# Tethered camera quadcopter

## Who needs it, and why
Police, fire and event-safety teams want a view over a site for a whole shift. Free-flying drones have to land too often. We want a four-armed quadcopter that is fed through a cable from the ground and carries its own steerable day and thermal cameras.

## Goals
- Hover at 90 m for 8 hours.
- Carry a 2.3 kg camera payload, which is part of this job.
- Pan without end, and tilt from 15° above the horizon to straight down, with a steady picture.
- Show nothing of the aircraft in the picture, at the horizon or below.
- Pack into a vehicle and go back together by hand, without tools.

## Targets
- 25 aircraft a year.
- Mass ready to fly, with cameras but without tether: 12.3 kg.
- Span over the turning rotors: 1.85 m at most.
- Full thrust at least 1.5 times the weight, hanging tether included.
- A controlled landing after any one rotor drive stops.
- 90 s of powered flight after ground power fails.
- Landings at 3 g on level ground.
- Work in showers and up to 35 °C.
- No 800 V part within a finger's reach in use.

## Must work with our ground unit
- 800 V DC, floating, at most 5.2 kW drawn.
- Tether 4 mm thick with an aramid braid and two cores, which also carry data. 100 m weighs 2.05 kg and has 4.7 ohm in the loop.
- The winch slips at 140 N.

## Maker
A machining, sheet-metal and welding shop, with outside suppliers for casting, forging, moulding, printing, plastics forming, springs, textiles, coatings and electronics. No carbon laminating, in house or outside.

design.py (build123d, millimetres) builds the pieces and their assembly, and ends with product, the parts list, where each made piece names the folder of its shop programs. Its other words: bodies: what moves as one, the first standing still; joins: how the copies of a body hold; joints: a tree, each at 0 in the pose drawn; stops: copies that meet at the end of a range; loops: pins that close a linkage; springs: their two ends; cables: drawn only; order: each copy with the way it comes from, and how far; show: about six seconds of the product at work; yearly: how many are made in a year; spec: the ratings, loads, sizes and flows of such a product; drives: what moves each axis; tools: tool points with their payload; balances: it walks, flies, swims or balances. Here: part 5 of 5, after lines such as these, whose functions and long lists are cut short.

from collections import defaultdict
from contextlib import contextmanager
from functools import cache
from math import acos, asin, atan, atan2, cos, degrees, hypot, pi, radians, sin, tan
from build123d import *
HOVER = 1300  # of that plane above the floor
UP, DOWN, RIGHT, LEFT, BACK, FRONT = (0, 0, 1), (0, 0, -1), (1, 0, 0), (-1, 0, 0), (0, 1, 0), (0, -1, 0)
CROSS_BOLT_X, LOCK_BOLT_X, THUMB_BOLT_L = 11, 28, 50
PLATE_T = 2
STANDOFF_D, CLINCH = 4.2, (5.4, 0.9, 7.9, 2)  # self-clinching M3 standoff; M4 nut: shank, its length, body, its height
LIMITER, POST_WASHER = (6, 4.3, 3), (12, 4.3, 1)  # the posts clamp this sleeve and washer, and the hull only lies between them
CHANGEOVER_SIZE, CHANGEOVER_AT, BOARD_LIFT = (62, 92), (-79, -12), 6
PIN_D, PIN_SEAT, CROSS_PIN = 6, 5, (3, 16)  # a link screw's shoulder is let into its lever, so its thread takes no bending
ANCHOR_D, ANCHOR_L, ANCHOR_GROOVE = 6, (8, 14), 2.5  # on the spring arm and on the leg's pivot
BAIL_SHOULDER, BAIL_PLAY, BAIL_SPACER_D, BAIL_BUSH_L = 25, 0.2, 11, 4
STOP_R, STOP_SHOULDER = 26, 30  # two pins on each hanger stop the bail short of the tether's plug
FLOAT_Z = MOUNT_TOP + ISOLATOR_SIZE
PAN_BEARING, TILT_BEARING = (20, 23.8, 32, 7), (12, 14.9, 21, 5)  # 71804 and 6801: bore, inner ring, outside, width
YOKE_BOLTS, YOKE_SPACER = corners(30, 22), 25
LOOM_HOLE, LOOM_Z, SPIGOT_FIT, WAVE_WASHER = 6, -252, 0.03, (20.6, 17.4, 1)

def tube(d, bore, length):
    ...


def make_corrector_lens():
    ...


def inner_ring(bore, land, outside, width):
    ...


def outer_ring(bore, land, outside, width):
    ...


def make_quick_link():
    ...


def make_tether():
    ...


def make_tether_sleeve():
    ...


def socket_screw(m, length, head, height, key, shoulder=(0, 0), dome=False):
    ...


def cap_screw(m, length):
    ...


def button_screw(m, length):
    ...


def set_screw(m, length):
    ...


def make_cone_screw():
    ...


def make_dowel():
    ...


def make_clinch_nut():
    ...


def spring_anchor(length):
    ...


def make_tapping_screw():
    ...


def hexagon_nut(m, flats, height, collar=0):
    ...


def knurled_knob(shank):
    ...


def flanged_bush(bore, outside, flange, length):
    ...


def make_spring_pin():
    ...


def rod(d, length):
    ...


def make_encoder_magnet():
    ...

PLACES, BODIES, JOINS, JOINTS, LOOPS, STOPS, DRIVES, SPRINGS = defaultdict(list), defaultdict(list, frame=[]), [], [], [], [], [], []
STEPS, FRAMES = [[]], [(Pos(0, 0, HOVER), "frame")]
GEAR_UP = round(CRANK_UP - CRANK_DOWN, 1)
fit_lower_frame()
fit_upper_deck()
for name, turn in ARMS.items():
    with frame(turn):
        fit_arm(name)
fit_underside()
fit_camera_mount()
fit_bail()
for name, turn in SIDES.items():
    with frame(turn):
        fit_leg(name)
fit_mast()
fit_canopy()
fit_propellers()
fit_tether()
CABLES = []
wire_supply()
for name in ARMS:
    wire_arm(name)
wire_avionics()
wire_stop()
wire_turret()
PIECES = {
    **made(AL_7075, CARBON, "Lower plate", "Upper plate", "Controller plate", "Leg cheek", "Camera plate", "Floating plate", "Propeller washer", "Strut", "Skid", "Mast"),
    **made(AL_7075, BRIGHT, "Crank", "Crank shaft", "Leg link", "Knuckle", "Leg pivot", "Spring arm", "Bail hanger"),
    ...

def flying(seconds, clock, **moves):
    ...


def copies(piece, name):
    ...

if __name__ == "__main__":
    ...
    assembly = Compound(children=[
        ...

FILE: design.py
        *copies(make_corrector_lens(), "Corrector lens"),  # Corrector lens
        *copies(tube(*WAVE_WASHER), "Wave washer"),  # Wave washer
        *copies(make_quick_link(), "Quick link"),  # Quick link
        *copies(make_tether(), "Tether"),  # Tether
        *copies(make_tether_sleeve(), "Tether sleeve"),  # Tether sleeve
        *copies(knurled_knob(THUMB_BOLT_L), "Thumb bolt"),  # Thumb bolt
        *copies(knurled_knob(0), "Thumb nut"),  # Thumb nut
        *copies(socket_screw(5, 9.5, 10, 4.5, 3, (PIN_D - 0.03, 10)), "Link screw"),  # Link screw
        *copies(make_spring_pin(), "Spring pin"),  # Spring pin
        *copies(tube(*POST_WASHER), "Large washer M4"),  # Large washer M4
        *copies(socket_screw(5, 9.5, 10, 4.5, 3, (PIN_D - 0.03, BAIL_SHOULDER)), "Bail screw"),  # Bail screw
        *copies(socket_screw(5, 9.5, 10, 4.5, 3, (PIN_D - 0.03, STOP_SHOULDER)), "Stop screw"),  # Stop screw
        *copies(spring_anchor(ANCHOR_L[0]), "Short anchor"),  # Short anchor
        *copies(spring_anchor(ANCHOR_L[1]), "Long anchor"),  # Long anchor
        *copies(tube(*LIMITER), "Spacer M4x3"),  # Spacer M4x3
        *copies(flanged_bush(10, 12, 18, 4), "Bush 10"),  # Bush 10
        *copies(flanged_bush(8, 10, 15, 10), "Bush 8"),  # Bush 8
        *copies(flanged_bush(6, 8, 12, BAIL_BUSH_L), "Bush 6"),  # Bush 6
        *copies(hexagon_nut(20, 26, 4), "Pan nut"),  # Pan nut
        *copies(cap_screw(3, 35), "Nylon screw M3x35"),  # Nylon screw M3x35
        *copies(hexagon_nut(3, 5.5, 2.4), "Nylon nut M3"),  # Nylon nut M3
        *copies(tube(STANDOFF_D, 3, PLATE_T + BOARD_LIFT), "Standoff M3x8"),  # Standoff M3x8
        *copies(make_clinch_nut(), "Clinch nut M4"),  # Clinch nut M4
        *copies(make_dowel(), "Dowel 3x8"),  # Dowel 3x8
        *copies(tube(6, 3.2, 15), "Red spacer M3x15"),  # Red spacer M3x15
        *copies(tube(6, 3.2, 10), "Spacer M3x10"),  # Spacer M3x10
        *copies(tube(8, 4.3, YOKE_SPACER), "Spacer M4x25"),  # Spacer M4x25
        *copies(tube(6, 3, 25), "Threaded spacer M3x25"),  # Threaded spacer M3x25
        *copies(tube(8, 4, 20), "Threaded spacer M4x20"),  # Threaded spacer M4x20
        *copies(tube(6, 3.2, 8), "Nylon spacer M3x8"),  # Nylon spacer M3x8
        *copies(tube(6, 3.2, 15), "Nylon spacer M3x15"),  # Nylon spacer M3x15
        *copies(button_screw(2.5, 5), "Button screw M2.5x5"),  # Button screw M2.5x5
        *copies(button_screw(2.5, 6), "Button screw M2.5x6"),  # Button screw M2.5x6
        *copies(button_screw(3, 6), "Button screw M3x6"),  # Button screw M3x6
        *copies(button_screw(3, 8), "Button screw M3x8"),  # Button screw M3x8
        *copies(button_screw(3, 10), "Button screw M3x10"),  # Button screw M3x10
        *copies(button_screw(3, 16), "Button screw M3x16"),  # Button screw M3x16
        *copies(button_screw(3, 20), "Button screw M3x20"),  # Button screw M3x20
        *copies(button_screw(3, 30), "Button screw M3x30"),  # Button screw M3x30
        *copies(button_screw(3, 8), "Shell screw"),  # Shell screw
        *copies(button_screw(4, 8), "Button screw M4x8"),  # Button screw M4x8
        *copies(button_screw(4, 10), "Button screw M4x10"),  # Button screw M4x10
        *copies(button_screw(4, 12), "Button screw M4x12"),  # Button screw M4x12
        *copies(button_screw(4, 20), "Button screw M4x20"),  # Button screw M4x20
        *copies(cap_screw(3, 8), "Cap screw M3x8"),  # Cap screw M3x8
        *copies(cap_screw(3, 10), "Cap screw M3x10"),  # Cap screw M3x10
        *copies(cap_screw(3, 14), "Cap screw M3x14"),  # Cap screw M3x14
        *copies(cap_screw(3, 25), "Cap screw M3x25"),  # Cap screw M3x25
        *copies(cap_screw(3, 35), "Cap screw M3x35"),  # Cap screw M3x35
        *copies(cap_screw(4, 14), "Cap screw M4x14"),  # Cap screw M4x14
        *copies(cap_screw(4, 35), "Cap screw M4x35"),  # Cap screw M4x35

        *copies(cap_screw(4, 40), "Cap screw M4x40"),  # Cap screw M4x40
        *copies(cap_screw(4, 45), "Cap screw M4x45"),  # Cap screw M4x45
        *copies(set_screw(3, 6), "Set screw M3x6"),  # Set screw M3x6
        *copies(make_cone_screw(), "Cone screw M4x6"),  # Cone screw M4x6
        *copies(rod(4, 20), "Stud M4x20"),  # Stud M4x20
        *copies(hexagon_nut(3, 5.5, 2.4, 1.6), "Lock nut M3"),  # Lock nut M3
        *copies(hexagon_nut(4, 7, 3.2, 1.8), "Lock nut M4"),  # Lock nut M4
        *copies(inner_ring(*PAN_BEARING), "Bearing 71804 inner"),  # Bearing 71804 inner
        *copies(outer_ring(*PAN_BEARING), "Bearing 71804 outer"),  # Bearing 71804 outer
        *copies(inner_ring(*TILT_BEARING), "Bearing 6801 inner"),  # Bearing 6801 inner
        *copies(outer_ring(*TILT_BEARING), "Bearing 6801 outer"),  # Bearing 6801 outer
        *copies(hexagon_nut(6, 10, 3), "Thin nut M6"),  # Thin nut M6
        *copies(tube(7, 3.2, 0.5), "Washer M3"),  # Washer M3
        *copies(make_tapping_screw(), "Tapping screw"),  # Tapping screw
        *copies(make_encoder_magnet(), "Encoder magnet"),  # Encoder magnet
    ])

product = {
    "name": "Tethered coaxial X8 camera multirotor",
    "yearly": 25,
    "pieces": PIECES,
    "bodies": dict(BODIES),
    "joins": JOINS,  # every screw that has no lock nut, the converters' pole screws aside, also takes medium threadlocker, which is not listed
    "joints": JOINTS,
    "loops": LOOPS,
    "stops": STOPS,
    "springs": SPRINGS,
    "drives": DRIVES,
    "tools": [{"on": "Floating plate-1", "at": [0, 0, HOVER + FLOAT_Z], "payload_kg": 2.3}],
    "balances": True,
    # Rails and what they feed:
    # 800 V 10 A, from the ground unit: tether (4.7 ohm a 100 m), plug, socket, 10 A fuse in the hull's wall, input board (filter, modem coupling), three converters.
    #   These draw 5.1 A hovering on 100 m of tether, and 5 kW or 6.5 A at their current limit. The line floats and the ground unit watches its insulation;
    #   the varnished board hangs in a plastic hood, with 8 mm and Y1 capacitors between line and modem. The winch slips at 140 N.
    # 54 V 89 A, from the converters: bus bars, leads of 10 mm2, hub discs, eight speed controllers (40 A each; 8.7 A hovering, 19 A at peak), one for each motor.
    #   Two fans blow 60 m3/h into the fins, 0.23 K/W: the converters lose 200 W at most, and stay under 85 C on a 35 C day.
    #   The rotors brake with 24 A at most. Above 57.2 V the changeover board's chopper gives the brake resistor 26 A, and a suppressor on each board takes spikes.
    # 44.4 V, from the battery (195 A at most): 88 A for 90 s, and peaks to the motors' 152 A, through a keyed plug, the changeover board's 160 A of fuses,
    #   shunt and ideal diode, and two brass posts, to the hub. A full pack lies under the bus; the board's charger holds it at 50 V with up to 1.5 A.
    #   The board gives bus voltage, pack voltage and pack current to the flight controller, which lands when the bus stays under 52 V for 3 s.
    # The bus, through a 10 A fuse, feeds the regulator board, where each rail has a fuse of its own:
    #   54 V 5 A: pan drive (2.6 A at peak) and, through two pairs of the slip ring's ways, tilt drive (1.8 A).
    #   12 V 3 A: sink fans and video unit (fused at 1.5 A each), modem (1 A) and hull fan (0.5 A); together they draw 1.5 A.
    #   12 V 3 A: four lamps (fused at 0.5 A each) and, through the slip ring, camera interface and zoom camera (1.5 A); together they draw 0.8 A.
    #     The interface makes the thermal core's 5 V.
    #   7.4 V 5 A, twice: one for each retract servo (4 A stalled), whose pulses come from the flight controller.
    #   5 V 3 A: flight controller, and through it satellite receiver, altimeter and stop receiver.
    # The pan reader goes to the pan drive; the tilt encoder and, by the camera loom, the inertial sensor go to the tilt drive, which steers both through the slip ring.
    # The disarm button and the stop receiver lie in series in the enable loops of battery and converters, so either cuts the drives without the flight controller.
    #   The ground unit's stop only takes off the 800 V, and the aircraft then lands on its battery.
    "cables": CABLES,
    "order": STEPS[0],
    "show": [
        {**flying(1.5, 1.5, right_crank=GEAR_UP, left_crank=GEAR_UP), "light": True},
        flying(1.5, 3, pan=180, tilt=55, bail=15, tether=-15),
        flying(1.5, 4.5, pan=360, tilt=-40, bail=0, tether=0),
        flying(1.5, 6, right_crank=0, left_crank=0, tilt=0),
    ],
    "spec": {
        "grams": 12300,
        "volts": 800,
        "watts": 5200,
        "loads": [{"on": "Tether lug-1", "newtons": 140, "way": DOWN}, {"on": "Motor mount-1", "newtons": 65, "way": UP}],  # the tether against full thrust; a rotor pair at full thrust
    },
}
